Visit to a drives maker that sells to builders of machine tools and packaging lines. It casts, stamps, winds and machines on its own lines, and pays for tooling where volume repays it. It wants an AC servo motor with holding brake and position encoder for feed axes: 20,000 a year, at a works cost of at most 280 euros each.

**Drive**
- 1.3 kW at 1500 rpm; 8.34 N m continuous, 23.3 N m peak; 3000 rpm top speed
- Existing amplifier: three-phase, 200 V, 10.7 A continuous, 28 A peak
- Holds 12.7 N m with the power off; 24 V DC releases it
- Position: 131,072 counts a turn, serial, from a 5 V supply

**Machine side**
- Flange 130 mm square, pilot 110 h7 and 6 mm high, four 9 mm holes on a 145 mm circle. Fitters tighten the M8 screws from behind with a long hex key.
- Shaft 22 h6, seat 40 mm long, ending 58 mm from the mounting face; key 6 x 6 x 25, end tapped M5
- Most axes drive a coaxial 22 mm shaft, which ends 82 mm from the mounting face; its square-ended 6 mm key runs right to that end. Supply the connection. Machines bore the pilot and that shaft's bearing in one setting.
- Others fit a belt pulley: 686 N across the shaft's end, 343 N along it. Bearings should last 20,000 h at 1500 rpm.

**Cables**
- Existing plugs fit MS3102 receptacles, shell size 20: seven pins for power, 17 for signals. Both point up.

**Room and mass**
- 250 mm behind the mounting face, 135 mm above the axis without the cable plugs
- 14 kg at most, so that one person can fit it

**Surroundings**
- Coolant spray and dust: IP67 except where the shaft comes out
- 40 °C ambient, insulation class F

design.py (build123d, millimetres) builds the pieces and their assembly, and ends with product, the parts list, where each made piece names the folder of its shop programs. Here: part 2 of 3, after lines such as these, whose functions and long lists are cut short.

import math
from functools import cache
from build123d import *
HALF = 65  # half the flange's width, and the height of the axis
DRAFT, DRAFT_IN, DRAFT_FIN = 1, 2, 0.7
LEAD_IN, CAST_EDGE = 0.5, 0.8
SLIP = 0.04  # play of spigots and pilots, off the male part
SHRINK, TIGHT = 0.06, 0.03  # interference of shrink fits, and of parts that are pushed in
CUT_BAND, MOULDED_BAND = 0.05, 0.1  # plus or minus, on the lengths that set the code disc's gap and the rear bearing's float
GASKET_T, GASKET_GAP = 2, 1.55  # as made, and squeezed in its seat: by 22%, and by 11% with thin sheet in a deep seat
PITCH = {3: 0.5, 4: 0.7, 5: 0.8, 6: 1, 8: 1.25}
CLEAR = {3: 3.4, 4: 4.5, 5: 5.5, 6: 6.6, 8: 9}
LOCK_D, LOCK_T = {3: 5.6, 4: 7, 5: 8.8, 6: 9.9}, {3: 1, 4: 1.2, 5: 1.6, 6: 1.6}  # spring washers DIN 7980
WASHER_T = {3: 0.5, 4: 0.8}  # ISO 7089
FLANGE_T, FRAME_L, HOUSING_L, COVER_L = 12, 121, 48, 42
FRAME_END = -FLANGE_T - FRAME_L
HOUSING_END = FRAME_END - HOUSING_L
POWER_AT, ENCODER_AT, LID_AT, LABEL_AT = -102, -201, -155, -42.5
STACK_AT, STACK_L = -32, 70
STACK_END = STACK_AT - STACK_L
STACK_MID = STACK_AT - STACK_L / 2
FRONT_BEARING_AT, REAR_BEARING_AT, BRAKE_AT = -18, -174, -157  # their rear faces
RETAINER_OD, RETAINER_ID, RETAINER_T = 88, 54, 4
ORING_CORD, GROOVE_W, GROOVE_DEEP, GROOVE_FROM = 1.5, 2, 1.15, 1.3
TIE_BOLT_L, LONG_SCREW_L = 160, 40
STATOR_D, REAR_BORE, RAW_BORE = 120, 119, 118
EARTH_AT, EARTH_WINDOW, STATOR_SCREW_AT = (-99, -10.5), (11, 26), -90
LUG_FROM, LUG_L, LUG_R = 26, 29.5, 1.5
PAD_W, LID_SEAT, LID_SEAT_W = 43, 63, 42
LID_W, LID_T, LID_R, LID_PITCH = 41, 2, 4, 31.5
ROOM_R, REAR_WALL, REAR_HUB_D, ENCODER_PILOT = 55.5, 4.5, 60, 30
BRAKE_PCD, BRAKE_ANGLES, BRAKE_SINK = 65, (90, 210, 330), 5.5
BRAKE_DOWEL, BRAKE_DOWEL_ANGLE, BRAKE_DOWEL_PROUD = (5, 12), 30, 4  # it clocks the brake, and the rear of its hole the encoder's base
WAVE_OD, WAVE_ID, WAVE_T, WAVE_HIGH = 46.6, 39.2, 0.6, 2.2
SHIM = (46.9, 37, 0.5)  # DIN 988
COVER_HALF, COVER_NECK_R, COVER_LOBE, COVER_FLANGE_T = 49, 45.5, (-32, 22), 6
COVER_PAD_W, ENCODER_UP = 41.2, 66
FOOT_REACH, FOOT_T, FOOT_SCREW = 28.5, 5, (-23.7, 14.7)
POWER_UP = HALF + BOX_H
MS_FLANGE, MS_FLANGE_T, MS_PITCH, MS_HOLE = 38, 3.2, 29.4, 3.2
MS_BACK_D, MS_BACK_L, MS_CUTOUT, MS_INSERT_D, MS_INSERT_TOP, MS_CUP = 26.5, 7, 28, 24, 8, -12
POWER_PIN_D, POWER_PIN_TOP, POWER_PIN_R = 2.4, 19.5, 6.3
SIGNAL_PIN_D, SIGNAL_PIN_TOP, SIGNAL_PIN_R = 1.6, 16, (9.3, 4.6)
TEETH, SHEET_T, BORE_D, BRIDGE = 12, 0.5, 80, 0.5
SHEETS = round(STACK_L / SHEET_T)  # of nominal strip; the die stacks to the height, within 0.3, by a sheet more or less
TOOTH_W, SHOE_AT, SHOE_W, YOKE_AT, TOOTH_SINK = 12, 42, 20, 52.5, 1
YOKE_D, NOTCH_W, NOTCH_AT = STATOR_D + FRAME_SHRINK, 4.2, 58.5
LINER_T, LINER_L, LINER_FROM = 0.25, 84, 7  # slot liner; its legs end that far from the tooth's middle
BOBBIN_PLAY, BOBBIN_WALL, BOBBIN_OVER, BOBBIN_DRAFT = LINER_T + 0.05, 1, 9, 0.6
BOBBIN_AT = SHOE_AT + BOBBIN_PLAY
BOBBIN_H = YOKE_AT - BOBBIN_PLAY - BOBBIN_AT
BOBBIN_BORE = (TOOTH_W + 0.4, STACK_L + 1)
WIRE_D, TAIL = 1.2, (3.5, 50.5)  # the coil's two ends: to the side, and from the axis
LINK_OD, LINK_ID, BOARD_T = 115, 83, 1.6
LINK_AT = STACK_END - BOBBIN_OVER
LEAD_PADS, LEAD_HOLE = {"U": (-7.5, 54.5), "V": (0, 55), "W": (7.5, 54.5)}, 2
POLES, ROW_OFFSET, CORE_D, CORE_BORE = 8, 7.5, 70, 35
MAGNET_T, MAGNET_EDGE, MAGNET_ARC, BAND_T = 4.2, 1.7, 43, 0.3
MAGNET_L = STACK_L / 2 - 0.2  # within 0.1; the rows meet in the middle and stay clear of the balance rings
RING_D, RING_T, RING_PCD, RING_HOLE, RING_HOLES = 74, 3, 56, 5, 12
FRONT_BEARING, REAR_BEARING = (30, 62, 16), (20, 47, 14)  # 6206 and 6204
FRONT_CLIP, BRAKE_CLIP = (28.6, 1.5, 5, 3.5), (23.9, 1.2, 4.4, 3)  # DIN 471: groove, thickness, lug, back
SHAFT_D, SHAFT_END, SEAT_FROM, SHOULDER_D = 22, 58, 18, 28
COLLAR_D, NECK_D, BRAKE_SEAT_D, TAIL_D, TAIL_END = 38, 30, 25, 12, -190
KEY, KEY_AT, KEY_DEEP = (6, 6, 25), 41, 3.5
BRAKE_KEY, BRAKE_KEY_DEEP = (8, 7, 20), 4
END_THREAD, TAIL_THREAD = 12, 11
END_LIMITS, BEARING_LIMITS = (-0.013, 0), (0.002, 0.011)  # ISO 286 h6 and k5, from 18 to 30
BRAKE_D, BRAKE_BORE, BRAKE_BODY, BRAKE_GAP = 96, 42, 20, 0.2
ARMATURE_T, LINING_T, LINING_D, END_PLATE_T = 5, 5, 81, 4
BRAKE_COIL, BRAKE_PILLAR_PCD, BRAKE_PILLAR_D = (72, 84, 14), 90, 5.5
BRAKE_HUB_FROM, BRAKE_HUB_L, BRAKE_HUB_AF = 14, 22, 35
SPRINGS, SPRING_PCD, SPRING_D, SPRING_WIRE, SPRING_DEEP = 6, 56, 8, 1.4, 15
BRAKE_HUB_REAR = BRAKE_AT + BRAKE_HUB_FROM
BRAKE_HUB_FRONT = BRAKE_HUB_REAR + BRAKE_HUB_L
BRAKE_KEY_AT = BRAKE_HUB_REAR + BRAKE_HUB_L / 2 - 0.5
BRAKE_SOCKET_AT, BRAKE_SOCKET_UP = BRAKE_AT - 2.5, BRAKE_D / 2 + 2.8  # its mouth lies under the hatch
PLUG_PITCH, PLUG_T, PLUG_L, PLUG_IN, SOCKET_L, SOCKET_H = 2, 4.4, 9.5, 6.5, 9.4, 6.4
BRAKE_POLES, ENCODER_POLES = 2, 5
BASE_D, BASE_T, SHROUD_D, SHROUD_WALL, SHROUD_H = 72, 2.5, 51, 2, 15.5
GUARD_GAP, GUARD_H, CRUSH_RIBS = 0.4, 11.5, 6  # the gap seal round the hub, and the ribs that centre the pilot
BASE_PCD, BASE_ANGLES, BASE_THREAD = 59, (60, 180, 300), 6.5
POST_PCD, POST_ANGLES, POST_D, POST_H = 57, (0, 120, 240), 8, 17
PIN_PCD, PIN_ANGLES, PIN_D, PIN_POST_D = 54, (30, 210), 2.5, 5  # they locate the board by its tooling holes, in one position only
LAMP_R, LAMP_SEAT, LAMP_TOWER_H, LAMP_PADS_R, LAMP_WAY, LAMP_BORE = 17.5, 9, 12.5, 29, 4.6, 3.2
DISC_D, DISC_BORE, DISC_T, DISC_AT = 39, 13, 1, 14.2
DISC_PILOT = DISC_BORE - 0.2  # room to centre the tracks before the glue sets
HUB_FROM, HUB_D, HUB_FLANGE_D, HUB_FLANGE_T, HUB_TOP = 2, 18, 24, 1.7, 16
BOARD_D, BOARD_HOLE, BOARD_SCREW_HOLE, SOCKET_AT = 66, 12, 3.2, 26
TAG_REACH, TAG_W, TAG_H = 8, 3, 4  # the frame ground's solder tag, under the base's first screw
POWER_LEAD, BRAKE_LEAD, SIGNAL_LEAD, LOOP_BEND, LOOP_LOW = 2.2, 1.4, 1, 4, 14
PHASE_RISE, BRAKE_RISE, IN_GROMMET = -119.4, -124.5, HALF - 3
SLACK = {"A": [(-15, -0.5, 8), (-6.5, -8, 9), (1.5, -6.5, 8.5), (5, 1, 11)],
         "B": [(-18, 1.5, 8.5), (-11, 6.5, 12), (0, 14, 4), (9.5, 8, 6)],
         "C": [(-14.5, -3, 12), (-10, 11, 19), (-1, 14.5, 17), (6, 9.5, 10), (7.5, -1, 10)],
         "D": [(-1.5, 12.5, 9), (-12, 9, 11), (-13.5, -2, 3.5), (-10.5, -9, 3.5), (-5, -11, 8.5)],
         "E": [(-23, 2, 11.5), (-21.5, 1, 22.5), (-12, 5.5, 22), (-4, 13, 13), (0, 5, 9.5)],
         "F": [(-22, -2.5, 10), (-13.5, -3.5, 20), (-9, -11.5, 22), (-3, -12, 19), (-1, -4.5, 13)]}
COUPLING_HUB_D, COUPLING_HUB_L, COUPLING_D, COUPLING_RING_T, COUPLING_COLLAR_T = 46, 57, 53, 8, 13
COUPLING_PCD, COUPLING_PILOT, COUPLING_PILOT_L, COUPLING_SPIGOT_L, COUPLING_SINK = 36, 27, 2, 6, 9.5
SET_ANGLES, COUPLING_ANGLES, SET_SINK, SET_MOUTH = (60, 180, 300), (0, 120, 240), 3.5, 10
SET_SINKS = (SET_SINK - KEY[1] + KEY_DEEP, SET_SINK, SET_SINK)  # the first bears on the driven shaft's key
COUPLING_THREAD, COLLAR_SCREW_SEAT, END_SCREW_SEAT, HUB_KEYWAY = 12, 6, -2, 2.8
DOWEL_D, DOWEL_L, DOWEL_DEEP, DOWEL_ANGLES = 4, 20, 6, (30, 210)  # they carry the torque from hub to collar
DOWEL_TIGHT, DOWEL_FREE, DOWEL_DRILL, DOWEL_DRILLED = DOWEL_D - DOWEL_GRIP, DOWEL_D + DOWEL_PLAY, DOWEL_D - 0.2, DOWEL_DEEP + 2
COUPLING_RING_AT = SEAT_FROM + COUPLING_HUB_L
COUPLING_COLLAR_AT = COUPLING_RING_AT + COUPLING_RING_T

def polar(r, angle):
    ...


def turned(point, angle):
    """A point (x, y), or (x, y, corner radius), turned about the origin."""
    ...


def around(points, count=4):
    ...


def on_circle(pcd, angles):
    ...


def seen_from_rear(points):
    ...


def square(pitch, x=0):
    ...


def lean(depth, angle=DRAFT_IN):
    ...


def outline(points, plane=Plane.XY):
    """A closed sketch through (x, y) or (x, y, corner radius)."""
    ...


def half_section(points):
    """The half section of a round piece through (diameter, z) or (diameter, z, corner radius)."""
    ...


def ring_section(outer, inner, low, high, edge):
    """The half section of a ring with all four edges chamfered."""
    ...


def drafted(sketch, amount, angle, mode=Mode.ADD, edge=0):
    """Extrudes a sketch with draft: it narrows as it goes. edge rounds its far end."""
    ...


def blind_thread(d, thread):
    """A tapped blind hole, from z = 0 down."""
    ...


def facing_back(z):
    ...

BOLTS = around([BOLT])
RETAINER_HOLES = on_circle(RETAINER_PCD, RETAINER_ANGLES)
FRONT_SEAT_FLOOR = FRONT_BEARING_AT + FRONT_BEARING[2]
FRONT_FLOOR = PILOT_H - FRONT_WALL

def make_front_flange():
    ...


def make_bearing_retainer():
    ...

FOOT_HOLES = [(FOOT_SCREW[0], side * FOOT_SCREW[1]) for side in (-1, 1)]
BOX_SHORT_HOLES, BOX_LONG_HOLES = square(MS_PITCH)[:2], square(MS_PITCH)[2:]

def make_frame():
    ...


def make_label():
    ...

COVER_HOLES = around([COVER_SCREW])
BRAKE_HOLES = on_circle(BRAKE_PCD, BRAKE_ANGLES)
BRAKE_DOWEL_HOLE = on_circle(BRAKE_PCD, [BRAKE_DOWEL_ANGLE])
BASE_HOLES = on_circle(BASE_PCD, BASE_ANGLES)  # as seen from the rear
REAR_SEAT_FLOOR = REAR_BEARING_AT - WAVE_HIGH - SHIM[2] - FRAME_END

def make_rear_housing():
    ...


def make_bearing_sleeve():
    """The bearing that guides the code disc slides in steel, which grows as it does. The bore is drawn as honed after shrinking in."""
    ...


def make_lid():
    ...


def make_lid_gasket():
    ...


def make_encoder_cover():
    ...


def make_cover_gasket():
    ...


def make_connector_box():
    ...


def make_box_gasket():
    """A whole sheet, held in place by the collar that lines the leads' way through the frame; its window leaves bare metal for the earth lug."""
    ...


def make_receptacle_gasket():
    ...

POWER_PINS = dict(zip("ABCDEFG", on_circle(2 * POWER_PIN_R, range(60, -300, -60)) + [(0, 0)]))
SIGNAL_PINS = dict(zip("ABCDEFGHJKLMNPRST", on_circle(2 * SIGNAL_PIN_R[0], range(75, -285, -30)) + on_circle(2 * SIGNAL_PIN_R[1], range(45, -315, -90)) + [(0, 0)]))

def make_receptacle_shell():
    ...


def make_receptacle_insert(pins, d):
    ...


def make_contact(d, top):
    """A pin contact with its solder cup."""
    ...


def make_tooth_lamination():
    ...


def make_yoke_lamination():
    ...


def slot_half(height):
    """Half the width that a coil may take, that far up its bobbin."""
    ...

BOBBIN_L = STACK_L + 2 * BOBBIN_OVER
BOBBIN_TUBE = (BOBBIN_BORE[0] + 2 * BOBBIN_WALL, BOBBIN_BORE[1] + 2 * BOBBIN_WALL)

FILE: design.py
def make_bobbin():
    """z runs out along the tooth, y along the shaft. The flanges thin toward their edges, for draft."""
    low, high = slot_half(0) - 0.2, slot_half(BOBBIN_H - BOBBIN_WALL) - 0.1
    thin = [BOBBIN_WALL - lean(w, BOBBIN_DRAFT) for w in (low, high)]
    with BuildPart() as bobbin:
        extrude(outline([(-low, 0), (low, 0), (low, thin[0]), (0, BOBBIN_WALL), (-low, thin[0])], Plane.XZ), amount=BOBBIN_L / 2, both=True)
        extrude(outline([(-high, BOBBIN_H), (-high, BOBBIN_H - thin[1]), (0, BOBBIN_H - BOBBIN_WALL), (high, BOBBIN_H - thin[1]), (high, BOBBIN_H)], Plane.XZ), amount=BOBBIN_L / 2, both=True)
        x, y = BOBBIN_TUBE[0] / 2, BOBBIN_TUBE[1] / 2
        extrude(outline([(x, y, 1), (0, y + lean(x, DRAFT)), (-x, y, 1), (-x, -y, 1), (0, -y - lean(x, DRAFT)), (x, -y, 1)]), amount=BOBBIN_H)
        with BuildSketch() as bore:
            Rectangle(*BOBBIN_BORE)
        drafted(bore.sketch, BOBBIN_H, BOBBIN_DRAFT, Mode.SUBTRACT)
    return bobbin.part


def make_coil():
    """23 turns in five layers that fill half of each slot, with both ends standing up to the link board; drawn as one solid."""
    top = BOBBIN_H - BOBBIN_WALL
    build = slot_half(top) - BOBBIN_TUBE[0] / 2
    with BuildPart() as coil:
        with BuildSketch(Plane.XY.offset(top)) as outer:
            RectangleRounded(BOBBIN_TUBE[0] + 2 * build, BOBBIN_TUBE[1] + 2 * build, build + 1)
        drafted(outer.sketch, BOBBIN_WALL - top, 180 / TEETH)
        with BuildSketch():
            RectangleRounded(BOBBIN_TUBE[0], BOBBIN_TUBE[1] + 0.3, 1)
        extrude(amount=BOBBIN_H, mode=Mode.SUBTRACT)
        with BuildSketch(Plane.XZ.offset(-BOBBIN_TUBE[1] / 2 - 2)):
            with Locations([(side * TAIL[0], TAIL[1] - BOBBIN_AT) for side in (-1, 1)]):
                Circle(WIRE_D / 2)
        extrude(amount=BOBBIN_TUBE[1] / 2 + 2 - BOBBIN_L / 2 - BOARD_T - 1)
    return coil.part


def make_slot_liner():
    """A channel round one side of a wound bobbin, with a leg between each flange and the iron; two stand back to back between the phases.
    From wire to shoe the creepage is 4.5, and to the yoke 7."""
    low, high, wall = -LINER_T, BOBBIN_H + LINER_T, LINER_T / math.cos(math.pi / TEETH)
    section = outline([(LINER_FROM, low), (slot_half(low) + wall, low, 2 * LINER_T), (slot_half(high) + wall, high, 2 * LINER_T), (LINER_FROM, high),
                       (LINER_FROM, BOBBIN_H), (slot_half(BOBBIN_H), BOBBIN_H, LINER_T), (slot_half(0), 0, LINER_T), (LINER_FROM, 0)], Plane.XZ)
    with BuildPart() as liner:
        extrude(section, amount=LINER_L / 2, both=True)
    return liner.part


def make_varnish():
    """The wound stator is dipped and baked, which bonds turns, liners and link board and fills every gap; only the film round each tooth is drawn."""
    with BuildPart() as varnish:
        with BuildSketch() as bore:
            Rectangle(*BOBBIN_BORE)
        drafted(bore.sketch, BOBBIN_H, BOBBIN_DRAFT)
        Box(TOOTH_W, STACK_L, BOBBIN_H, align=(Align.CENTER, Align.CENTER, Align.MIN), mode=Mode.SUBTRACT)
    return varnish.part


COIL_ENDS = around([(TAIL[0], TAIL[1]), (-TAIL[0], TAIL[1])], TEETH)
COIL_HOLE = WIRE_D + 0.3


def make_link_board():
    with BuildPart() as board:
        with BuildSketch():
            Circle(LINK_OD / 2)
            Circle(LINK_ID / 2, mode=Mode.SUBTRACT)
            with Locations(COIL_ENDS):
                Circle(COIL_HOLE / 2, mode=Mode.SUBTRACT)
            with Locations(list(LEAD_PADS.values())):
                Circle(LEAD_HOLE / 2, mode=Mode.SUBTRACT)
        extrude(amount=BOARD_T)
    return board.part


# ---------------------------------------------------------------- Shaft and rotor; the shaft's z is the station
FRONT_CLIP_AT = FRONT_SEAT_FLOOR
BRAKE_CLIP_AT = BRAKE_HUB_REAR - BRAKE_CLIP[1]
REAR_BEARING_FRONT = REAR_BEARING_AT + REAR_BEARING[2]
# diameter, and the station at which it ends, from the drive end back; bearing seats are k5
SHAFT_STEPS = [(SHAFT_D - 0.01, SEAT_FROM), (SHOULDER_D, FRONT_FLOOR - 0.5), (FRONT_BEARING[0] + 0.01, FRONT_BEARING_AT), (COLLAR_D, STACK_AT + RING_T),
               (CORE_BORE + SHRINK, STACK_END - RING_T - 1), (NECK_D, BRAKE_HUB_FRONT), (BRAKE_SEAT_D - 0.02, REAR_BEARING_FRONT),
               (REAR_BEARING[0] + 0.01, REAR_BEARING_AT), (TAIL_D - 0.02, TAIL_END)]
SHAFT_GROOVES = [(FRONT_CLIP[0], FRONT_CLIP_AT, FRONT_CLIP[1] + 0.1), (BRAKE_CLIP[0], BRAKE_CLIP_AT - 0.1, BRAKE_CLIP[1] + 0.1)]  # floor, rear flank, width
KEYWAYS = [(KEY, KEY_AT, SHAFT_D / 2 - KEY_DEEP), (BRAKE_KEY, BRAKE_KEY_AT, BRAKE_SEAT_D / 2 - BRAKE_KEY_DEEP)]  # key, middle, floor


def shaft_profile():
    """(diameter, station) from the drive end back, with a lead-in on every outside corner."""
    points, start = [], SHAFT_END
    sizes = [0, *(d for d, _ in SHAFT_STEPS), 0]
    for before, (d, end), after in zip(sizes, SHAFT_STEPS, sizes[2:]):
        points += [(d - 2 * LEAD_IN, start), (d, start - LEAD_IN)] if d > before else [(d, start)]
        points += [(d, end + LEAD_IN), (d - 2 * LEAD_IN, end)] if d > after else [(d, end)]
        start = end
    return points


def make_shaft():
    with BuildPart() as shaft:
        revolve(half_section([(0, SHAFT_END), *shaft_profile(), (0, TAIL_END)]), Axis.Z)
        for floor, z, width in SHAFT_GROOVES:
            revolve(half_section([(floor, z), (COLLAR_D, z), (COLLAR_D, z + width), (floor, z + width)]), Axis.Z, mode=Mode.SUBTRACT)
        for (width, height, length), middle, floor in KEYWAYS:
            with BuildSketch(Plane.ZX.offset(floor)):
                with Locations((middle, 0)):
                    SlotOverall(length, width - TIGHT)  # P9
            extrude(amount=height, mode=Mode.SUBTRACT)
        for end, d, thread in ((Plane.XY.offset(SHAFT_END), 5, END_THREAD), (facing_back(TAIL_END), 4, TAIL_THREAD)):
            with Locations(end):
                add(blind_thread(d, thread), mode=Mode.SUBTRACT)
                Cone(0, d / 2 + 0.5, d / 2 + 0.5, align=(Align.CENTER, Align.CENTER, Align.MAX), mode=Mode.SUBTRACT)  # centre
    return shaft.part


def make_rotor_core():
    with BuildPart() as core:
        revolve(ring_section(CORE_D, CORE_BORE, 0, STACK_L, LEAD_IN), Axis.Z)
    return core.part


def make_magnet():
    """A crowned segment, built about the rotor's axis."""
    seat, half = CORE_D / 2, MAGNET_ARC / 2
    with BuildPart() as magnet:
        with BuildSketch():
            with BuildLine():
                ThreePointArc(polar(seat, -half), (seat, 0), polar(seat, half))
                Line(polar(seat, half), polar(seat + MAGNET_EDGE, half))
                ThreePointArc(polar(seat + MAGNET_EDGE, half), (seat + MAGNET_T, 0), polar(seat + MAGNET_EDGE, -half))
                Line(polar(seat + MAGNET_EDGE, -half), polar(seat, -half))
            make_face()
        extrude(amount=MAGNET_L)
    return magnet.part


def make_tube(outer, inner, length):
    with BuildPart() as tube:
        with BuildSketch():
            Circle(outer / 2)
            Circle(inner / 2, mode=Mode.SUBTRACT)
        extrude(amount=length)
    return tube.part


MAGNET_PLACES = [Location((0, 0, row * MAGNET_L), 360 / POLES * k + row * ROW_OFFSET) for row in (0, 1) for k in range(POLES)]


def make_magnet_band():
    """Glass tape, wound on wet; its epoxy fills the hollows between the crowns."""
    magnet = make_magnet()
    with BuildPart() as band:
        add(make_tube(CORE_D + 2 * (MAGNET_T + BAND_T), CORE_D + MAGNET_EDGE, 2 * MAGNET_L))
        with Locations(MAGNET_PLACES):
            add(magnet, mode=Mode.SUBTRACT)
    return band.part


def make_balance_ring():
    with BuildPart() as ring:
        with BuildSketch():
            Circle(RING_D / 2)
            Circle(CORE_BORE / 2, mode=Mode.SUBTRACT)
            with PolarLocations(RING_PCD / 2, RING_HOLES):  # these take balancing putty
                Circle(RING_HOLE / 2, mode=Mode.SUBTRACT)
        extrude(amount=RING_T)
    return ring.part


# ---------------------------------------------------------------- Holding brake; z = 0 is its mounting face
BRAKE_PILLARS = on_circle(BRAKE_PILLAR_PCD, (30, 150, 270))
BRAKE_SPRINGS = on_circle(SPRING_PCD, range(0, 360, 360 // SPRINGS))
ARMATURE_AT = BRAKE_BODY + BRAKE_GAP
LINING_AT = ARMATURE_AT + ARMATURE_T
BRAKE_THREAD = 9


def make_brake_body():
    inner, outer, deep = BRAKE_COIL
    socket = make_socket(BRAKE_POLES)
    pilot = REAR_BEARING[1] - SLIP
    with BuildPart() as body:
        revolve(half_section([(BRAKE_BORE, -2.5), (pilot - 1, -2.5), (pilot, -2), (pilot, 0), (BRAKE_D - 1, 0), (BRAKE_D, 0.5), (BRAKE_D, BRAKE_BODY), (outer, BRAKE_BODY),
                              (outer, BRAKE_BODY - deep), (inner, BRAKE_BODY - deep), (inner, BRAKE_BODY), (BRAKE_BORE, BRAKE_BODY)]), Axis.Z)
        with Locations(Plane.XY.offset(BRAKE_BODY)), Locations(BRAKE_SPRINGS):
            Hole(SPRING_D / 2 + 0.2, SPRING_DEEP)
        with Locations(facing_back(0)), Locations(seen_from_rear(BRAKE_HOLES)):
            add(blind_thread(4, BRAKE_THREAD), mode=Mode.SUBTRACT)
        with Locations(facing_back(0)), Locations(seen_from_rear(BRAKE_DOWEL_HOLE)):
            Hole((BRAKE_DOWEL[0] + SLIP) / 2, BRAKE_DOWEL_PROUD + 1)
        with Locations((0, BRAKE_SOCKET_UP, BRAKE_SOCKET_AT - BRAKE_AT)):  # socket of the coil
            add(socket)
    return body.part


def make_brake_coil():
    return make_tube(BRAKE_COIL[1], BRAKE_COIL[0], BRAKE_COIL[2] - 0.5)


def make_brake_spring():
    return make_tube(SPRING_D, SPRING_D - 2 * SPRING_WIRE, SPRING_DEEP + BRAKE_GAP)


def make_brake_armature():
    with BuildPart() as armature:
        with BuildSketch():
            Circle(BRAKE_D / 2)
            Circle(BRAKE_BORE / 2 + 1, mode=Mode.SUBTRACT)
            with PolarLocations(BRAKE_PILLAR_PCD / 2 + 3, 3, 30):
                SlotCenterToCenter(6, BRAKE_PILLAR_D + 0.1, mode=Mode.SUBTRACT)
        extrude(amount=ARMATURE_T)
    return armature.part


def make_brake_end_plate():
    with BuildPart() as plate:
        with BuildSketch(Plane.XY.offset(LINING_AT + LINING_T)):
            Circle(BRAKE_D / 2)
            Circle(BRAKE_BORE / 2 + 4, mode=Mode.SUBTRACT)
        extrude(amount=END_PLATE_T)
        with BuildSketch(Plane.XY.offset(BRAKE_BODY)):
            with Locations(BRAKE_PILLARS):
                Circle(BRAKE_PILLAR_D / 2)
        extrude(amount=LINING_AT + LINING_T - BRAKE_BODY)
    return plate.part


def make_brake_disc():
    with BuildPart() as disc:
        with BuildSketch():
            Circle(LINING_D / 2)
            RegularPolygon(BRAKE_HUB_AF / 2, 6, major_radius=False, rotation=30, mode=Mode.SUBTRACT)
        extrude(amount=LINING_T)
    return disc.part


def make_brake_hub():
    with BuildPart() as hub:
        with BuildSketch():
            RegularPolygon(BRAKE_HUB_AF / 2, 6, major_radius=False, rotation=30)
            Circle(BRAKE_SEAT_D / 2, mode=Mode.SUBTRACT)
            Rectangle(BRAKE_KEY[0], BRAKE_SEAT_D / 2 + 3.3, align=(Align.CENTER, Align.MIN), mode=Mode.SUBTRACT)
        extrude(amount=BRAKE_HUB_L)
        revolve(half_section([(BRAKE_HUB_AF - 2, 0), (BRAKE_HUB_AF + 8, 0), (BRAKE_HUB_AF + 8, 3)]), Axis.Z, mode=Mode.SUBTRACT)  # lead-in for the disc
    return hub.part


def make_socket(poles):
    """It stands on its closed end, with its mouth toward +z."""
    with BuildPart() as socket:
        Box(PLUG_PITCH * (poles + 2), SOCKET_H, SOCKET_L, align=(Align.CENTER, Align.CENTER, Align.MIN))
        with Locations((0, 0, SOCKET_L)):
            Box(PLUG_PITCH * (poles + 1), PLUG_T, PLUG_IN, align=(Align.CENTER, Align.CENTER, Align.MAX), mode=Mode.SUBTRACT)
    return socket.part


def make_plug(poles):
    """A crimp housing that enters its socket along -z, with a grip at the wires' end."""
    width = PLUG_PITCH * (poles + 1)
    with BuildPart() as plug:
        Box(width + TIGHT, PLUG_T + TIGHT, PLUG_L, align=(Align.CENTER, Align.CENTER, Align.MIN))
        with Locations((0, 0, PLUG_L - 0.5)):
            Box(width + 1.4, PLUG_T, 1)
    return plug.part


# ---------------------------------------------------------------- Encoder; z points to the rear
POSTS, PINS = on_circle(POST_PCD, POST_ANGLES), on_circle(PIN_PCD, PIN_ANGLES)
LAMP_PADS = [(side * 1.25, -LAMP_PADS_R) for side in (-1, 1)]
TAG_PAD = turned((BASE_PCD / 2, -TAG_REACH), BASE_ANGLES[0])
HUB_SEAT = HOUSING_END - TAIL_END
HUB_OUTSIDE = [(DISC_PILOT - 0.6, HUB_TOP), (DISC_PILOT, HUB_TOP - 0.3), (DISC_PILOT, DISC_AT), (HUB_FLANGE_D, DISC_AT),
               (HUB_FLANGE_D, DISC_AT - HUB_FLANGE_T), (HUB_D, DISC_AT - HUB_FLANGE_T), (HUB_D, HUB_FROM + LEAD_IN), (HUB_D - 2 * LEAD_IN, HUB_FROM)]
HUB_INSIDE = [(TAIL_D + 2 * LEAD_IN, HUB_FROM), (TAIL_D, HUB_FROM + LEAD_IN), (TAIL_D, HUB_SEAT), (CLEAR[4], HUB_SEAT)]
INSERT_D, INSERT_L = 4, 4


def make_encoder_base():
    pilot, inner = ENCODER_PILOT - 0.25, SHROUD_D - 2 * SHROUD_WALL
    slant, guard, peg = 2 * lean(SHROUD_H - BASE_T, DRAFT), HUB_D + 2 * GUARD_GAP, BRAKE_DOWEL[0] - 0.25
    with BuildPart() as base:
        revolve(half_section([(pilot - 4, 0), (pilot - 3.8, -2), (pilot - 0.8, -2), (pilot, -1.5), (pilot, 0), (BASE_D, 0), (BASE_D - 0.1, BASE_T), (SHROUD_D, BASE_T),
                              (SHROUD_D - slant, SHROUD_H), (inner + slant, SHROUD_H), (inner, BASE_T), (guard + 2 * SHROUD_WALL + slant, BASE_T),
                              (guard + 2 * SHROUD_WALL, GUARD_H), (guard, GUARD_H), (guard + slant, 0)]), Axis.Z)
        with PolarLocations((ENCODER_PILOT + TIGHT) / 2 - 0.5, CRUSH_RIBS):
            Cylinder(0.5, 1.5, align=(Align.CENTER, Align.CENTER, Align.MAX))
        with Locations(seen_from_rear(BRAKE_DOWEL_HOLE)):  # clocking peg
            Cone(peg / 2 - 0.2, peg / 2, 2, align=(Align.CENTER, Align.CENTER, Align.MAX))
        with BuildSketch(Plane.XY.offset(1)) as pin_posts:
            with Locations(PINS):
                Circle(PIN_POST_D / 2)
        drafted(pin_posts.sketch, POST_H - 1.3, DRAFT)
        with Locations(Plane.XY.offset(POST_H - 0.3)), Locations(PINS):
            Cylinder((PIN_D - SLIP) / 2, BOARD_T + 1, align=(Align.CENTER, Align.CENTER, Align.MIN))
        chamfer(base.edges().group_by(Axis.Z)[-1], LEAD_IN)
        with BuildSketch(Plane.XY.offset(1)) as posts:
            with Locations(POSTS):
                Circle(POST_D / 2 + 0.2)
        drafted(posts.sketch, POST_H - 1, DRAFT)
        with BuildSketch(Plane.XY.offset(1)) as tower:
            with Locations((0, -LAMP_R)):
                Circle(3.4)
        drafted(tower.sketch, LAMP_TOWER_H - 1, DRAFT)
        with Locations(POSTS):  # cored from below, and from above for the inserts
            Cone(2.1, 1.7, POST_H - INSERT_L, align=(Align.CENTER, Align.CENTER, Align.MIN), mode=Mode.SUBTRACT)
        with Locations(PINS):
            Cone(1.3, 1.1, POST_H / 2, align=(Align.CENTER, Align.CENTER, Align.MIN), mode=Mode.SUBTRACT)
        with Locations(Plane.XY.offset(POST_H)), Locations(POSTS):
            Hole(INSERT_D / 2, INSERT_L)
        with Locations(Plane.XY.offset(BASE_T)), Locations(BASE_HOLES):
            Hole(CLEAR[3] / 2, BASE_T)
        with Locations((0, -LAMP_R)):
            Hole(LAMP_BORE / 2, LAMP_TOWER_H)
            Cone(2.2, 2, LAMP_SEAT, align=(Align.CENTER, Align.CENTER, Align.MIN), mode=Mode.SUBTRACT)
        # a groove in the underside and a window, for the lamp's leads
        with BuildSketch() as groove:
            with Locations((0, -LAMP_R)):
                Rectangle(LAMP_WAY - 0.6, LAMP_PADS_R - LAMP_R, align=(Align.CENTER, Align.MAX))
        drafted(groove.sketch, BASE_T - 0.9, 3, Mode.SUBTRACT)
        with BuildSketch() as window:
            with Locations((0, -LAMP_PADS_R)):
                RectangleRounded(LAMP_WAY, LAMP_WAY, 0.6)
        drafted(window.sketch, BASE_T, 3, Mode.SUBTRACT)
    return base.part


def make_disc_hub():
    with BuildPart() as hub:
        revolve(half_section([*HUB_OUTSIDE, *HUB_INSIDE, (CLEAR[4], HUB_TOP)]), Axis.Z)
    return hub.part


def make_code_disc():
    return make_tube(DISC_D, DISC_BORE, DISC_T)


def make_encoder_board():
    with BuildPart() as board:
        with BuildSketch():
            Circle(BOARD_D / 2)
            Circle(BOARD_HOLE / 2, mode=Mode.SUBTRACT)
            with Locations(POSTS):
                Circle(BOARD_SCREW_HOLE / 2, mode=Mode.SUBTRACT)
            with Locations(PINS):
                Circle(PIN_D / 2, mode=Mode.SUBTRACT)
        extrude(amount=BOARD_T)
    return board.part


def make_lamp():
    with BuildPart() as lamp:
        revolve(half_section([(0, 0), (3.8, 0), (3.8, 1), (3, 1), (3, 5.16, 1.4), (0, 5.16)]), Axis.Z)
        with Locations((-1.25, 0), (1.25, 0)):
            Box(0.5, 0.5, 4, align=(Align.CENTER, Align.CENTER, Align.MAX))
    return lamp.part


# ---------------------------------------------------------------- Shaft coupling
COUPLING_HOLES, DOWEL_HOLES = on_circle(COUPLING_PCD, COUPLING_ANGLES), on_circle(COUPLING_PCD, DOWEL_ANGLES)
RING_OUTSIDE = [(SHAFT_D - SLIP - 2 * LEAD_IN, -COUPLING_SPIGOT_L), (SHAFT_D - SLIP, LEAD_IN - COUPLING_SPIGOT_L), (SHAFT_D - SLIP, 0), (COUPLING_D - 2 * LEAD_IN, 0),
                (COUPLING_D, LEAD_IN), (COUPLING_D, COUPLING_RING_T - LEAD_IN), (COUPLING_D - 2 * LEAD_IN, COUPLING_RING_T)]
RING_INSIDE = [(COUPLING_PILOT + 2 * LEAD_IN, COUPLING_RING_T), (COUPLING_PILOT, COUPLING_RING_T - LEAD_IN), (COUPLING_PILOT, COUPLING_RING_T - COUPLING_PILOT_L - 0.2),
               (COUPLING_SINK, COUPLING_RING_T - COUPLING_PILOT_L - 0.2), (COUPLING_SINK, END_SCREW_SEAT), (CLEAR[5], END_SCREW_SEAT)]
COLLAR_OUTSIDE = [(COUPLING_PILOT - SLIP - 2 * LEAD_IN, -COUPLING_PILOT_L), (COUPLING_PILOT - SLIP, LEAD_IN - COUPLING_PILOT_L), (COUPLING_PILOT - SLIP, 0),
                  (COUPLING_D - 2 * LEAD_IN, 0), (COUPLING_D, LEAD_IN), (COUPLING_D, COUPLING_COLLAR_T - 1), (COUPLING_D - 2, COUPLING_COLLAR_T)]
COLLAR_INSIDE = [(SHAFT_D + 2 * LEAD_IN, COUPLING_COLLAR_T), (SHAFT_D, COUPLING_COLLAR_T - LEAD_IN), (SHAFT_D, -COUPLING_PILOT_L)]


def make_coupling_hub():
    with BuildPart() as hub:
        revolve(ring_section(COUPLING_HUB_D, SHAFT_D, 0, COUPLING_HUB_L, LEAD_IN), Axis.Z)
        with BuildSketch():  # keyway DIN 6885
            Rectangle(KEY[0], SHAFT_D / 2 + HUB_KEYWAY, align=(Align.CENTER, Align.MIN))
        extrude(amount=COUPLING_HUB_L, mode=Mode.SUBTRACT)
        with Locations(Plane.XY.offset(COUPLING_HUB_L)), Locations(COUPLING_HOLES):
            add(blind_thread(5, COUPLING_THREAD), mode=Mode.SUBTRACT)
        with Locations(Plane.XY.offset(COUPLING_HUB_L)), Locations(DOWEL_HOLES):
            CounterBoreHole(DOWEL_DRILL / 2, DOWEL_TIGHT / 2, DOWEL_DEEP, DOWEL_DRILLED)
    return hub.part


def make_coupling_ring():
    with BuildPart() as ring:
        revolve(half_section([*RING_OUTSIDE, *RING_INSIDE, (CLEAR[5], -COUPLING_SPIGOT_L)]), Axis.Z)
        with Locations(COUPLING_HOLES):
            Hole(CLEAR[5] / 2)
        with Locations(DOWEL_HOLES):
            Hole(DOWEL_FREE / 2)
    return ring.part


def set_screw_places(sinks=(0, 0, 0)):
    return [Plane((*polar(COUPLING_D / 2 - sink, a), COUPLING_COLLAR_T / 2), z_dir=(*polar(1, a), 0)).location for a, sink in zip(SET_ANGLES, sinks)]


def make_coupling_collar():
    with BuildPart() as collar:
        revolve(half_section([*COLLAR_OUTSIDE, *COLLAR_INSIDE]), Axis.Z)
        with Locations(Plane.XY.offset(COUPLING_COLLAR_T)), Locations(COUPLING_HOLES):
            CounterBoreHole(CLEAR[5] / 2, COUPLING_SINK / 2, COUPLING_COLLAR_T - COLLAR_SCREW_SEAT)
        with Locations(DOWEL_HOLES):
            Hole(DOWEL_FREE / 2)
        with BuildSketch(Plane.XY.offset(COUPLING_COLLAR_T)):  # keyway DIN 6885 for the driven shaft
            Rectangle(SHAFT_D / 2 + HUB_KEYWAY, KEY[0], rotation=SET_ANGLES[0], align=(Align.MIN, Align.CENTER))
        extrude(amount=-COUPLING_COLLAR_T - COUPLING_PILOT_L, mode=Mode.SUBTRACT)
        with Locations(set_screw_places()):
            CounterSinkHole(8 / 2, SET_MOUTH / 2, COUPLING_D / 2 - 5, counter_sink_angle=90)  # M8
    return collar.part


# ---------------------------------------------------------------- Standard parts
def make_cap_screw(d, length):
    """ISO 4762"""
    head, key = {3: (5.5, 2.5), 4: (7, 3), 5: (8.5, 4), 6: (10, 5)}[d]
    with BuildPart() as screw:
        revolve(half_section([(0, -length), (0.8 * d, -length), (d, 0.1 * d - length), (d, 0), (head, 0), (head, 0.9 * d), (0.9 * head, d), (0, d)]), Axis.Z)
        with BuildSketch(Plane.XY.offset(d)):
            RegularPolygon(key / 2, 6, major_radius=False)
        extrude(amount=-0.55 * d, mode=Mode.SUBTRACT)
    return screw.part


def make_pan_screw(d, length):
    """ISO 7045"""
    head, high = {3: (5.6, 2.4), 4: (8, 3.1)}[d]
    with BuildPart() as screw:
        revolve(half_section([(0, -length), (0.8 * d, -length), (d, 0.1 * d - length), (d, 0), (head, 0), (head, high, 0.55 * high), (0, high)]), Axis.Z)
        with BuildSketch(Plane.XY.offset(high)):
            Rectangle(d, 0.22 * d)
            Rectangle(0.22 * d, d)
        extrude(amount=-0.55 * high, mode=Mode.SUBTRACT)
    return screw.part


def make_button_screw(length):
    """ISO 7380 M4"""
    with BuildPart() as screw:
        revolve(half_section([(0, -length), (3.2, -length), (4, 0.4 - length), (4, 0), (7.6, 0), (7.6, 0.35), (5.8, 1.6, 3), (3.3, 2.2), (0, 2.2)]), Axis.Z)
        with BuildSketch(Plane.XY.offset(2.2)):
            RegularPolygon(2.5 / 2, 6, major_radius=False)
        extrude(amount=-1.5, mode=Mode.SUBTRACT)
    return screw.part


def make_set_screw(d, length):
    """ISO 4026"""
    with BuildPart() as screw:
        revolve(half_section([(0, 0), (d, 0), (d, 0.1 * d - length), (0.8 * d, -length), (0, -length)]), Axis.Z)
        with BuildSketch():
            RegularPolygon(d / 4, 6, major_radius=False)
        extrude(amount=-d / 2, mode=Mode.SUBTRACT)
    return screw.part


def make_dowel(d, length):
    """ISO 2338"""
    with BuildPart() as dowel:
        Cylinder(d / 2, length, align=(Align.CENTER, Align.CENTER, Align.MIN))
        chamfer(dowel.edges().filter_by(GeomType.CIRCLE), 0.1 * d)
    return dowel.part


def make_lock_washer(d):
    """DIN 7980, pressed flat"""
    with BuildPart() as washer:
        add(make_tube(LOCK_D[d], d + 0.1, LOCK_T[d]))
        with Locations(Location((LOCK_D[d] / 2, 0, LOCK_T[d] / 2), (30, 0, 0))):
            Box(LOCK_D[d], 0.22, 4, mode=Mode.SUBTRACT)
    return washer.part


LUG_T = 1.6


def make_earth_lug():
    """Ring terminal M4; the wire leaves along +x."""
    with BuildPart() as lug:
        with BuildSketch():
            Circle(4)
            with Locations((4, 0)):
                Rectangle(8, 4)
            Circle(4.3 / 2, mode=Mode.SUBTRACT)
        extrude(amount=LUG_T)
        with BuildSketch(Plane.YZ.offset(7)):
            with Locations((0, 2.1)):
                Circle(2.1)
        extrude(amount=7)
        with BuildSketch(Plane.YZ.offset(8.5)):
            with Locations((0, 2.1)):
                Circle(1.3)
        extrude(amount=5.5, mode=Mode.SUBTRACT)
    return lug.part


def make_solder_tag():
    """Solder tag M3, of a plain washer's size; its tail runs along +x and is bent up."""
    with BuildPart() as tag:
        with BuildSketch():
            Circle(7 / 2)
            Rectangle(TAG_REACH, TAG_W, align=(Align.MIN, Align.CENTER))
            Circle(3.2 / 2, mode=Mode.SUBTRACT)
        extrude(amount=WASHER_T[3])
        with Locations((TAG_REACH, 0)):
            Box(WASHER_T[3], TAG_W, TAG_H, align=(Align.CENTER, Align.CENTER, Align.MIN))
    return tag.part


def make_key(width, height, length):
    """DIN 6885 A"""
    with BuildPart() as key:
        with BuildSketch():
            SlotOverall(length, width)
        extrude(amount=height)
        chamfer(key.faces().sort_by(Axis.Z)[0].edges() + key.faces().sort_by(Axis.Z)[-1].edges(), 0.3)
    return key.part


def make_circlip(groove, thick, lug, back):
    """DIN 471, sprung into its groove"""
    inner, across = groove / 2, 4.1
    with BuildPart() as ring:
        with BuildSketch() as flat:
            with Locations((0, 0.2 * back)):
                Circle(inner + 0.8 * back)
            with Locations((-across, -0.6 * inner), (across, -0.6 * inner)):
                Rectangle(4, inner + lug, align=(Align.CENTER, Align.MAX))
            Circle(inner + lug, mode=Mode.INTERSECT)
            Circle(inner, mode=Mode.SUBTRACT)
            Rectangle(4.2, inner + 2 * lug, align=(Align.CENTER, Align.MAX), mode=Mode.SUBTRACT)
            fillet(flat.vertices(), 0.15 * back)
            down = math.sqrt((inner + lug - 2) ** 2 - across**2)
            with Locations((-across, -down), (across, -down)):
                Circle(1, mode=Mode.SUBTRACT)
        extrude(amount=thick)
    return ring.part


def make_bearing_inner(bore, outside, width):
    with BuildPart() as ring:
        revolve(ring_section(bore + 0.32 * (outside - bore), bore, 0, width, 0.6), Axis.Z)
    return ring.part


def make_bearing_outer(bore, outside, width):
    """The outer ring, with the balls between their two seals."""
    gap, land = bore + 0.32 * (outside - bore) + 0.2, outside - 0.3 * (outside - bore)
    with BuildPart() as ring:
        revolve(half_section([(gap, 0.4), (land, 0.4), (land, 0), (outside - 1.2, 0), (outside, 0.6), (outside, width - 0.6), (outside - 1.2, width),
                              (land, width), (land, width - 0.4), (gap, width - 0.4)]), Axis.Z)
    return ring.part

def make_wave_washer():
    rise = (WAVE_HIGH - WAVE_T) / 2
    edges = [Edge.make_spline([(*polar(d / 2, a), rise + rise * math.cos(math.radians(3 * a))) for a in range(0, 360, 10)], periodic=True) for d in (WAVE_ID, WAVE_OD)]
    with BuildPart() as washer:
        extrude(Face.make_surface_from_curves(*edges), amount=WAVE_T, dir=(0, 0, 1))
    return washer.part


def make_oring(bore):
    with BuildPart() as ring:
        Torus((bore + ORING_CORD) / 2, ORING_CORD / 2)
    return ring.part


# ---------------------------------------------------------------- Places in the product
def along(station, turn=0):
    """On the axis, with the piece's z toward the load and its y up."""
    return Plane((station, 0, HALF), x_dir=(0, 1, 0), z_dir=(1, 0, 0)).location * Rot(0, 0, turn)


def rearward(station):
    """On the axis, with the piece's z toward the rear and its y up."""
    return Plane((station, 0, HALF), x_dir=(0, -1, 0), z_dir=(-1, 0, 0)).location


def from_rear(station, point):
    return along(station) * Pos(*point) * Rot(180, 0, 0)


def on_top(station, height, point=(0, 0)):
    return Pos(station + point[0], point[1], HALF + height)


def on_tooth(k):
    return along(STACK_MID, 360 / TEETH * k) * Pos(0, BOBBIN_AT) * Rot(-90, 0, 0)


def on_washer(seats, d):
    return [seat * Pos(0, 0, LOCK_T[d]) for seat in seats]


SQUEEZE = (GASKET_T - GASKET_GAP) / 2
BOARD_AT = HOUSING_END - POST_H
ORING_FROM = GROOVE_FROM + GROOVE_W / 2
BRAKE_PLUG_AT, BOARD_SOCKET_AT, ENCODER_PLUG_UP = BRAKE_SOCKET_AT + SOCKET_L - PLUG_IN, BOARD_AT - BOARD_T - SOCKET_H / 2, SOCKET_AT + SOCKET_L / 2 - PLUG_IN
# the seats of the screws, under their lock washers
FOOT_SEATS = [on_top(POWER_AT, HALF + FOOT_T, p) for p in FOOT_HOLES]
LONG_SEATS = [on_top(POWER_AT, POWER_UP + MS_FLANGE_T, p) for p in BOX_LONG_HOLES]
SHORT_SEATS = [on_top(POWER_AT, POWER_UP + MS_FLANGE_T, p) for p in BOX_SHORT_HOLES] + [on_top(ENCODER_AT, ENCODER_UP + MS_FLANGE_T, p) for p in square(MS_PITCH)]
LID_SEATS = [on_top(LID_AT, LID_SEAT + LID_T, p) for p in square(LID_PITCH)]
BASE_SEATS = [rearward(HOUSING_END - BASE_T - WASHER_T[3]) * Pos(*p) for p in BASE_HOLES]
BOARD_SEATS = [rearward(BOARD_AT - BOARD_T - WASHER_T[3]) * Pos(*p) for p in POSTS]
RETAINER_SEATS = [from_rear(FRONT_BEARING_AT - RETAINER_T, p) for p in RETAINER_HOLES]
BRAKE_SEATS = [from_rear(HOUSING_END + BRAKE_SINK, p) for p in BRAKE_HOLES]
EARTH_SEATS, DISC_SEATS = [on_top(0, HALF + LUG_T + WASHER_T[4], EARTH_AT)], [rearward(HOUSING_END - HUB_TOP)]
END_SEATS = [along(COUPLING_RING_AT + END_SCREW_SEAT)]
COLLAR_SEATS = [along(COUPLING_COLLAR_AT + COLLAR_SCREW_SEAT) * Pos(*p) for p in COUPLING_HOLES]
BOLT_SEATS = [from_rear(FRAME_END - LUG_L, p) for p in BOLTS]

if __name__ == "__main__":
    tooth_sheet, yoke_sheet, bobbin, coil = make_tooth_lamination(), make_yoke_lamination(), make_bobbin(), make_coil()
    liner, varnish = make_slot_liner(), make_varnish()
    magnet, balance_ring, brake_spring = make_magnet(), make_balance_ring(), make_brake_spring()
    shell, power_pin, signal_pin = make_receptacle_shell(), make_contact(POWER_PIN_D, POWER_PIN_TOP), make_contact(SIGNAL_PIN_D, SIGNAL_PIN_TOP)
    receptacle_gasket, insert, dowel = make_receptacle_gasket(), make_tube(INSERT_D, 3, -INSERT_L), make_dowel(DOWEL_D, DOWEL_L)
    tie_bolt, m5x25, m4x25, m4x12, m3x8 = (make_cap_screw(*size) for size in ((6, TIE_BOLT_L), (5, 25), (4, 25), (4, 12), (3, 8)))
    pan, lock = {length: make_pan_screw(3, length) for length in (8, 10, LONG_SCREW_L)}, {d: make_lock_washer(d) for d in LOCK_D}
    cover_screw, set_screw, plain_washer = make_button_screw(12), make_set_screw(8, 12), make_tube(7, 3.2, WASHER_T[3])
    assembly = Compound(children=[
        along(-FLANGE_T) * make_frame(),  # Frame-1
        along(0) * make_front_flange(),  # Front flange-1
        along(FRAME_END) * make_rear_housing(),  # Rear housing-1
        along(HOUSING_END) * make_encoder_cover(),  # Encoder cover-1
        along(HOUSING_END - GASKET_GAP - SQUEEZE) * make_cover_gasket(),  # Cover gasket-1
        on_top(POWER_AT, HALF) * make_connector_box(),  # Connector box-1
        on_top(POWER_AT, HALF - SQUEEZE) * make_box_gasket(),  # Box gasket-1
        on_top(LID_AT, LID_SEAT) * make_lid(),  # Lid-1
        on_top(LID_AT, LID_SEAT - GASKET_GAP - SQUEEZE) * make_lid_gasket(),  # Lid gasket-1
        on_top(LABEL_AT, HALF) * make_label(),  # Label-1
        along(-FLANGE_T - ORING_FROM) * make_oring(STATOR_D - 2 * ORING_CORD),  # Front O-ring-1
        along(FRAME_END + ORING_FROM) * make_oring(REAR_BORE - 2 * ORING_CORD),  # Rear O-ring-1
        on_top(POWER_AT, POWER_UP - GASKET_GAP - SQUEEZE) * receptacle_gasket,  # Receptacle gasket-1
        on_top(ENCODER_AT, ENCODER_UP - GASKET_GAP - SQUEEZE) * receptacle_gasket,  # Receptacle gasket-2
        on_top(POWER_AT, POWER_UP) * shell,  # Power receptacle-1
        on_top(POWER_AT, POWER_UP) * make_receptacle_insert(POWER_PINS, POWER_PIN_D),  # Power insert-1
        *[on_top(POWER_AT, POWER_UP, p) * power_pin for p in POWER_PINS.values()],  # Power pin
        on_top(ENCODER_AT, ENCODER_UP) * shell,  # Encoder receptacle-1
        on_top(ENCODER_AT, ENCODER_UP) * make_receptacle_insert(SIGNAL_PINS, SIGNAL_PIN_D),  # Signal insert-1
        *[on_top(ENCODER_AT, ENCODER_UP, p) * signal_pin for p in SIGNAL_PINS.values()],  # Signal pin
        *[along(STACK_END + k * SHEET_T) * tooth_sheet for k in range(SHEETS)],  # Tooth lamination
        *[along(STACK_END + k * SHEET_T) * yoke_sheet for k in range(SHEETS)],  # Yoke lamination
        *[on_tooth(k) * bobbin for k in range(TEETH)],  # Bobbin
        *[on_tooth(k) * coil for k in range(TEETH)],  # Coil
        *[on_tooth(k) * Rot(0, 0, turn) * liner for k in range(TEETH) for turn in (0, 180)],  # Slot liner
        *[on_tooth(k) * varnish for k in range(TEETH)],  # Varnish
        rearward(LINK_AT) * make_link_board(),  # Link board-1
        on_top(STATOR_SCREW_AT, NOTCH_AT + 6) * make_set_screw(4, 6),  # Stator screw-1
        along(0) * make_shaft(),  # Shaft-1
        along(STACK_END) * make_rotor_core(),  # Rotor core-1
        *[along(STACK_MID - MAGNET_L) * place * magnet for place in MAGNET_PLACES],  # Magnet
        along(STACK_MID - MAGNET_L) * make_magnet_band(),  # Magnet band-1
        along(STACK_AT) * balance_ring,  # Balance ring-1
        along(STACK_END - RING_T) * balance_ring,  # Balance ring-2
        along(FRONT_BEARING_AT) * make_bearing_inner(*FRONT_BEARING),  # Front bearing inner ring-1
        along(FRONT_BEARING_AT) * make_bearing_outer(*FRONT_BEARING),  # Front bearing outer ring-1
        along(FRONT_CLIP_AT) * make_circlip(*FRONT_CLIP),  # Front circlip-1
        along(FRONT_BEARING_AT - RETAINER_T) * make_bearing_retainer(),  # Bearing retainer-1
        along(REAR_BEARING_AT) * make_bearing_inner(*REAR_BEARING),  # Rear bearing inner ring-1
        along(REAR_BEARING_AT) * make_bearing_outer(*REAR_BEARING),  # Rear bearing outer ring-1
        along(FRAME_END + REAR_SEAT_FLOOR) * make_bearing_sleeve(),  # Bearing sleeve-1
        along(REAR_BEARING_AT - WAVE_HIGH) * make_wave_washer(),  # Wave washer-1
        along(FRAME_END + REAR_SEAT_FLOOR) * make_tube(*SHIM),  # Shim-1
        on_top(KEY_AT, KEYWAYS[0][2]) * make_key(*KEY),  # Shaft key-1
        on_top(BRAKE_KEY_AT, KEYWAYS[1][2]) * make_key(*BRAKE_KEY),  # Brake key-1
        along(BRAKE_AT) * make_brake_body(),  # Brake body-1
        along(BRAKE_AT + BRAKE_BODY - BRAKE_COIL[2]) * make_brake_coil(),  # Brake coil-1
        *[along(BRAKE_AT + BRAKE_BODY - SPRING_DEEP) * Pos(*p) * brake_spring for p in BRAKE_SPRINGS],  # Brake spring
        along(BRAKE_AT + ARMATURE_AT) * make_brake_armature(),  # Brake armature-1
        along(BRAKE_AT + LINING_AT) * make_brake_disc(),  # Brake disc-1
        along(BRAKE_AT) * make_brake_end_plate(),  # Brake end plate-1
        along(BRAKE_HUB_REAR) * make_brake_hub(),  # Brake hub-1
        along(BRAKE_CLIP_AT) * make_circlip(*BRAKE_CLIP),  # Brake circlip-1
        along(BRAKE_AT + BRAKE_DOWEL_PROUD - BRAKE_DOWEL[1]) * Pos(*BRAKE_DOWEL_HOLE[0]) * make_dowel(*BRAKE_DOWEL),  # Brake dowel-1
        along(BRAKE_PLUG_AT) * Pos(0, BRAKE_SOCKET_UP) * make_plug(BRAKE_POLES),  # Brake plug-1
        rearward(HOUSING_END) * make_encoder_base(),  # Encoder base-1
        *[rearward(BOARD_AT) * Pos(*p) * insert for p in POSTS],  # Post insert
        rearward(HOUSING_END - LAMP_SEAT + 1) * Pos(0, -LAMP_R) * make_lamp(),  # Encoder lamp-1
        rearward(HOUSING_END) * make_disc_hub(),  # Disc hub-1
        rearward(HOUSING_END - DISC_AT) * make_code_disc(),  # Code disc-1
        rearward(BOARD_AT) * make_encoder_board(),  # Encoder board-1
        on_top(BOARD_SOCKET_AT, SOCKET_AT - SOCKET_L / 2) * Rot(0, 0, 90) * make_socket(ENCODER_POLES),  # Board socket-1
        on_top(BOARD_SOCKET_AT, ENCODER_PLUG_UP) * Rot(0, 0, 90) * make_plug(ENCODER_POLES),  # Encoder plug-1
        on_top(0, HALF, EARTH_AT) * Rot(0, 0, 90) * make_earth_lug(),  # Earth lug-1
        on_top(0, HALF + LUG_T, EARTH_AT) * make_tube(9, 4.3, WASHER_T[4]),  # Earth washer-1
        on_washer(EARTH_SEATS, 4)[0] * make_pan_screw(4, 8),  # Earth screw-1
        along(SEAT_FROM) * make_coupling_hub(),  # Coupling hub-1
        along(COUPLING_RING_AT) * make_coupling_ring(),  # Coupling ring-1
        along(COUPLING_COLLAR_AT) * make_coupling_collar(),  # Coupling collar-1
        *[along(COUPLING_RING_AT - DOWEL_DEEP) * Pos(*p) * dowel for p in DOWEL_HOLES],  # Dowel
        on_washer(END_SEATS, 5)[0] * m5x25,  # Shaft end screw-1
        *[seat * m5x25 for seat in on_washer(COLLAR_SEATS, 5)],  # Collar screw
        *[along(COUPLING_COLLAR_AT) * place * set_screw for place in set_screw_places(SET_SINKS)],  # Set screw
        *[seat * tie_bolt for seat in on_washer(BOLT_SEATS, 6)],  # Tie bolt
        *[seat * m4x12 for seat in on_washer(RETAINER_SEATS, 4)],  # Retainer screw
        *[seat * m4x25 for seat in on_washer(BRAKE_SEATS, 4)],  # Brake screw
        *[seat * m3x8 for seat in on_washer(BASE_SEATS, 3)],  # Base screw
        on_washer(DISC_SEATS, 4)[0] * make_cap_screw(4, 16),  # Disc screw-1
        *[seat * pan[8] for seat in on_washer(BOARD_SEATS, 3)],  # Board screw
        *[from_rear(HOUSING_END - COVER_FLANGE_T, p) * cover_screw for p in COVER_HOLES],  # Cover screw
        *[seat * pan[10] for seat in on_washer(FOOT_SEATS, 3)],  # Foot screw
        *[seat * pan[LONG_SCREW_L] for seat in on_washer(LONG_SEATS, 3)],  # Long screw
        *[seat * pan[8] for seat in on_washer(SHORT_SEATS, 3)],  # Receptacle screw
        *[seat * pan[8] for seat in on_washer(LID_SEATS, 3)],  # Lid screw
        BASE_SEATS[0] * Location((0, 0, -WASHER_T[3]), BASE_ANGLES[0] - 90) * make_solder_tag(),  # Solder tag-1
        *[seat * Pos(0, 0, -WASHER_T[3]) * plain_washer for seat in BASE_SEATS[1:] + BOARD_SEATS],  # Plain washer
        *[seat * lock[3] for seat in FOOT_SEATS + LONG_SEATS + SHORT_SEATS + LID_SEATS + BASE_SEATS + BOARD_SEATS],  # Lock washer M3
        *[seat * lock[4] for seat in BRAKE_SEATS + EARTH_SEATS + DISC_SEATS + RETAINER_SEATS],  # Lock washer M4
        *[seat * lock[5] for seat in END_SEATS + COLLAR_SEATS],  # Lock washer M5
        *[seat * lock[6] for seat in BOLT_SEATS],  # Lock washer M6
    ])

    # ------------------------------------------------------------ The product
    def copies(name, count, first=1):
        return [f"{name}-{k}" for k in range(first, count + 1)]

    def put(names, way, travel):
        return {"put": [names] if isinstance(names, str) else names, "from": list(way), "travel": travel}

    def screw_in(screws, way, length, *washers):
        """Each screw comes with its washers already on it."""
        tip = [-v for v in way]
        return [step for screw, *under in zip(screws, *washers)
                for step in ({"group": screw.lower(), "steps": [{"put": [screw]}, *[put(name, tip, length + 2) for name in under]]}, put(f"@{screw.lower()}", way, length + 25))]

    def made(folder, material, finish):
        return {"folder": folder, "material": material, "finish": finish}

    def unit(name, material, finish, grams, **more):
        return {"bought": name, "material": material, "finish": finish, "grams": grams, **more}

    def standard(name, finish):
        return {"bought": name, "finish": finish}

    def screw_thread(d, length, threaded):
        return {"male": True, "d": d, "pitch": PITCH[d], "from": [0, 0, threaded - length], "to": [0, 0, -length]}

    def length_to(*point, band=CUT_BAND):
        return {"at": list(point), "place": band}

    def shaft_seat(station, nominal, limits):
        drawn = next(d for d, end in SHAFT_STEPS if end < station)
        return {"at": [drawn / 2, 0, station], "size": [round(nominal + limit - drawn, 3) for limit in limits]}

    def outward(angle):
        return (0, *polar(1, angle))

    def wire(d, finish, *points):
        """Points are (station, y, height above the axis, direction); without a direction the lead heads from the point before to the next."""
        def heading(k):
            return points[k][3] if len(points[k]) > 3 else (Vector(points[k + 1][:3]) - Vector(points[k - 1][:3])).normalized()

        return {"d": d, "finish": finish, "through": [["stator", [p[0], p[1], HALF + p[2]], list(heading(k))] for k, p in enumerate(points)]}

    def cup(station, up, pin):
        return station + pin[0], pin[1], up + MS_CUP, UP

    def box_lead(d, finish, pin, *start):
        return wire(d, finish, *start, *[(POWER_AT + x, y, HALF + high) for x, y, high in SLACK[pin]], cup(POWER_AT, POWER_UP, POWER_PINS[pin]))

    def phase_lead(phase, pin, finish):
        y, up = -LEAD_PADS[phase][0], LEAD_PADS[phase][1]
        return box_lead(POWER_LEAD, finish, pin, (LINK_AT - BOARD_T, y, up, REAR), (PHASE_RISE, 2 * y / 3, IN_GROMMET, UP))

    def brake_lead(y, pin, finish):
        low = BRAKE_SOCKET_UP
        return box_lead(BRAKE_LEAD, finish, pin, (BRAKE_PLUG_AT + PLUG_L, y, low, FRONT), (BRAKE_RISE - 6, y, low, FRONT), (BRAKE_RISE, y, low + 6, UP), (BRAKE_RISE, y, IN_GROMMET, UP))

    def signal_lead(pole, pin, finish):
        """It hangs in a loop behind the board, so that the plug is reached with the cover drawn back."""
        x, y, top, r = BOARD_SOCKET_AT, PLUG_PITCH * (pole - 3), ENCODER_PLUG_UP + PLUG_L, LOOP_BEND
        return wire(SIGNAL_LEAD, finish, (x, y, top, UP), (x - r, y, top + r, REAR), (x - 2 * r, y, top, DOWN), (x - 2 * r, y, LOOP_LOW, DOWN), (x - 3 * r, y, LOOP_LOW - r, REAR),
                    (x - 4 * r, y, LOOP_LOW, UP), (x - 4 * r, y, top, UP), cup(ENCODER_AT, ENCODER_UP, SIGNAL_PINS[pin]))

    def lamp_lead(y, finish):
        return wire(0.8, finish, (HOUSING_END - LAMP_SEAT + 5, y, -LAMP_R, FRONT), (HOUSING_END - 1, y, -LAMP_R - 3, DOWN), (HOUSING_END - 1, y, 3 - LAMP_PADS_R, DOWN),
                    (HOUSING_END - 4, y, -LAMP_PADS_R, REAR), (BOARD_AT, y, -LAMP_PADS_R, REAR))

    def frame_lead(finish):
        y, up = -TAG_PAD[0], TAG_PAD[1]
        return wire(0.8, finish, (HOUSING_END - BASE_T - TAG_H, y, up, REAR), (BOARD_AT, y, up, REAR))

    FRONT, REAR, UP, DOWN, ACROSS = (1, 0, 0), (-1, 0, 0), (0, 0, 1), (0, 0, -1), (0, 1, 0)
    PAINT, RUBBER, BRIGHT, BLACK = "#19181d paint", "black rubber", "zinc steel", "blackened steel"
    BRAKE = "spring-applied holding brake 12.7 N m, 24 V DC 10 W, bore 25, 96 x 36"
    POWER = "receptacle MS3102 20-15P, waterproof to IP67, 7 pins size 12, 500 V 23 A"
    SIGNAL = "receptacle MS3102 20-29P, waterproof to IP67, 17 pins size 16, 500 V 13 A"
    FRONT_BALLS, REAR_BALLS = "ball bearing 6206-2RS, 30 x 62 x 16", "ball bearing 6204-2RS, 20 x 47 x 14"
    tooth_sheets, yoke_sheets = copies("Tooth lamination", SHEETS), copies("Yoke lamination", SHEETS)
    bobbins, coils, films, magnets = copies("Bobbin", TEETH), copies("Coil", TEETH), copies("Varnish", TEETH), copies("Magnet", 2 * POLES)
    liners = copies("Slot liner", 2 * TEETH)
    brake = ["Brake body-1", "Brake coil-1", *copies("Brake spring", SPRINGS), "Brake armature-1", "Brake disc-1", "Brake end plate-1"]
    power_pins, signal_pins, dowels = copies("Power pin", len(POWER_PINS)), copies("Signal pin", len(SIGNAL_PINS)), copies("Dowel", 2)
    m3, m4, m5, m6 = (copies(f"Lock washer M{d}", count) for d, count in ((3, 20), (4, 8), (5, 4), (6, 4)))
    plain = copies("Plain washer", 5)
    bearing_seats = [shaft_seat(at + width / 2, bore, BEARING_LIMITS) for at, (bore, _, width) in ((FRONT_BEARING_AT, FRONT_BEARING), (REAR_BEARING_AT, REAR_BEARING))]
    stator_seat = [STATOR_D / 2, 0, STACK_MID + FLANGE_T]

    product = {
        "name": "AC servo motor 1.3 kW, 130 mm flange, with holding brake and encoder",
        "yearly": 20000,
        "pieces": {
            "Frame": made("frame", "aluminium 6063-T6", PAINT),
            "Front flange": made("front_flange", "aluminium A380", PAINT),
            "Rear housing": made("rear_housing", "aluminium A380", PAINT),
            "Encoder cover": made("encoder_cover", "aluminium A380", PAINT),
            "Connector box": made("connector_box", "aluminium A380", PAINT),
            "Lid": made("lid", "galvanised steel DX51D", PAINT),
            "Label": made("label", "PET", "#e4e2dc plastic"),
            "Cover gasket": made("cover_gasket", "rubber NBR", RUBBER),
            "Box gasket": made("box_gasket", "rubber NBR", RUBBER),
            "Lid gasket": made("lid_gasket", "rubber NBR", RUBBER),
            "Receptacle gasket": made("receptacle_gasket", "rubber NBR", RUBBER),
            "Tooth lamination": made("tooth_lamination", "electrical steel M400-50A", "steel"),
            "Yoke lamination": made("yoke_lamination", "electrical steel M400-50A", "steel"),
            "Bobbin": made("bobbin", "PPS-GF40", "#b9a27a plastic"),
            "Slot liner": made("slot_liner", "PET", "#efe6c8 plastic"),  # class F polyester film faced with aramid paper
            "Link board": made("link_board", "FR4", "green plastic"),
            "Shaft": made("shaft", "steel C45", "steel"),
            "Rotor core": made("rotor_core", "structural steel S355", "steel"),
            "Balance ring": made("balance_ring", "stainless steel 304", "stainless steel"),
            "Bearing retainer": made("bearing_retainer", "structural steel S355", BRIGHT),
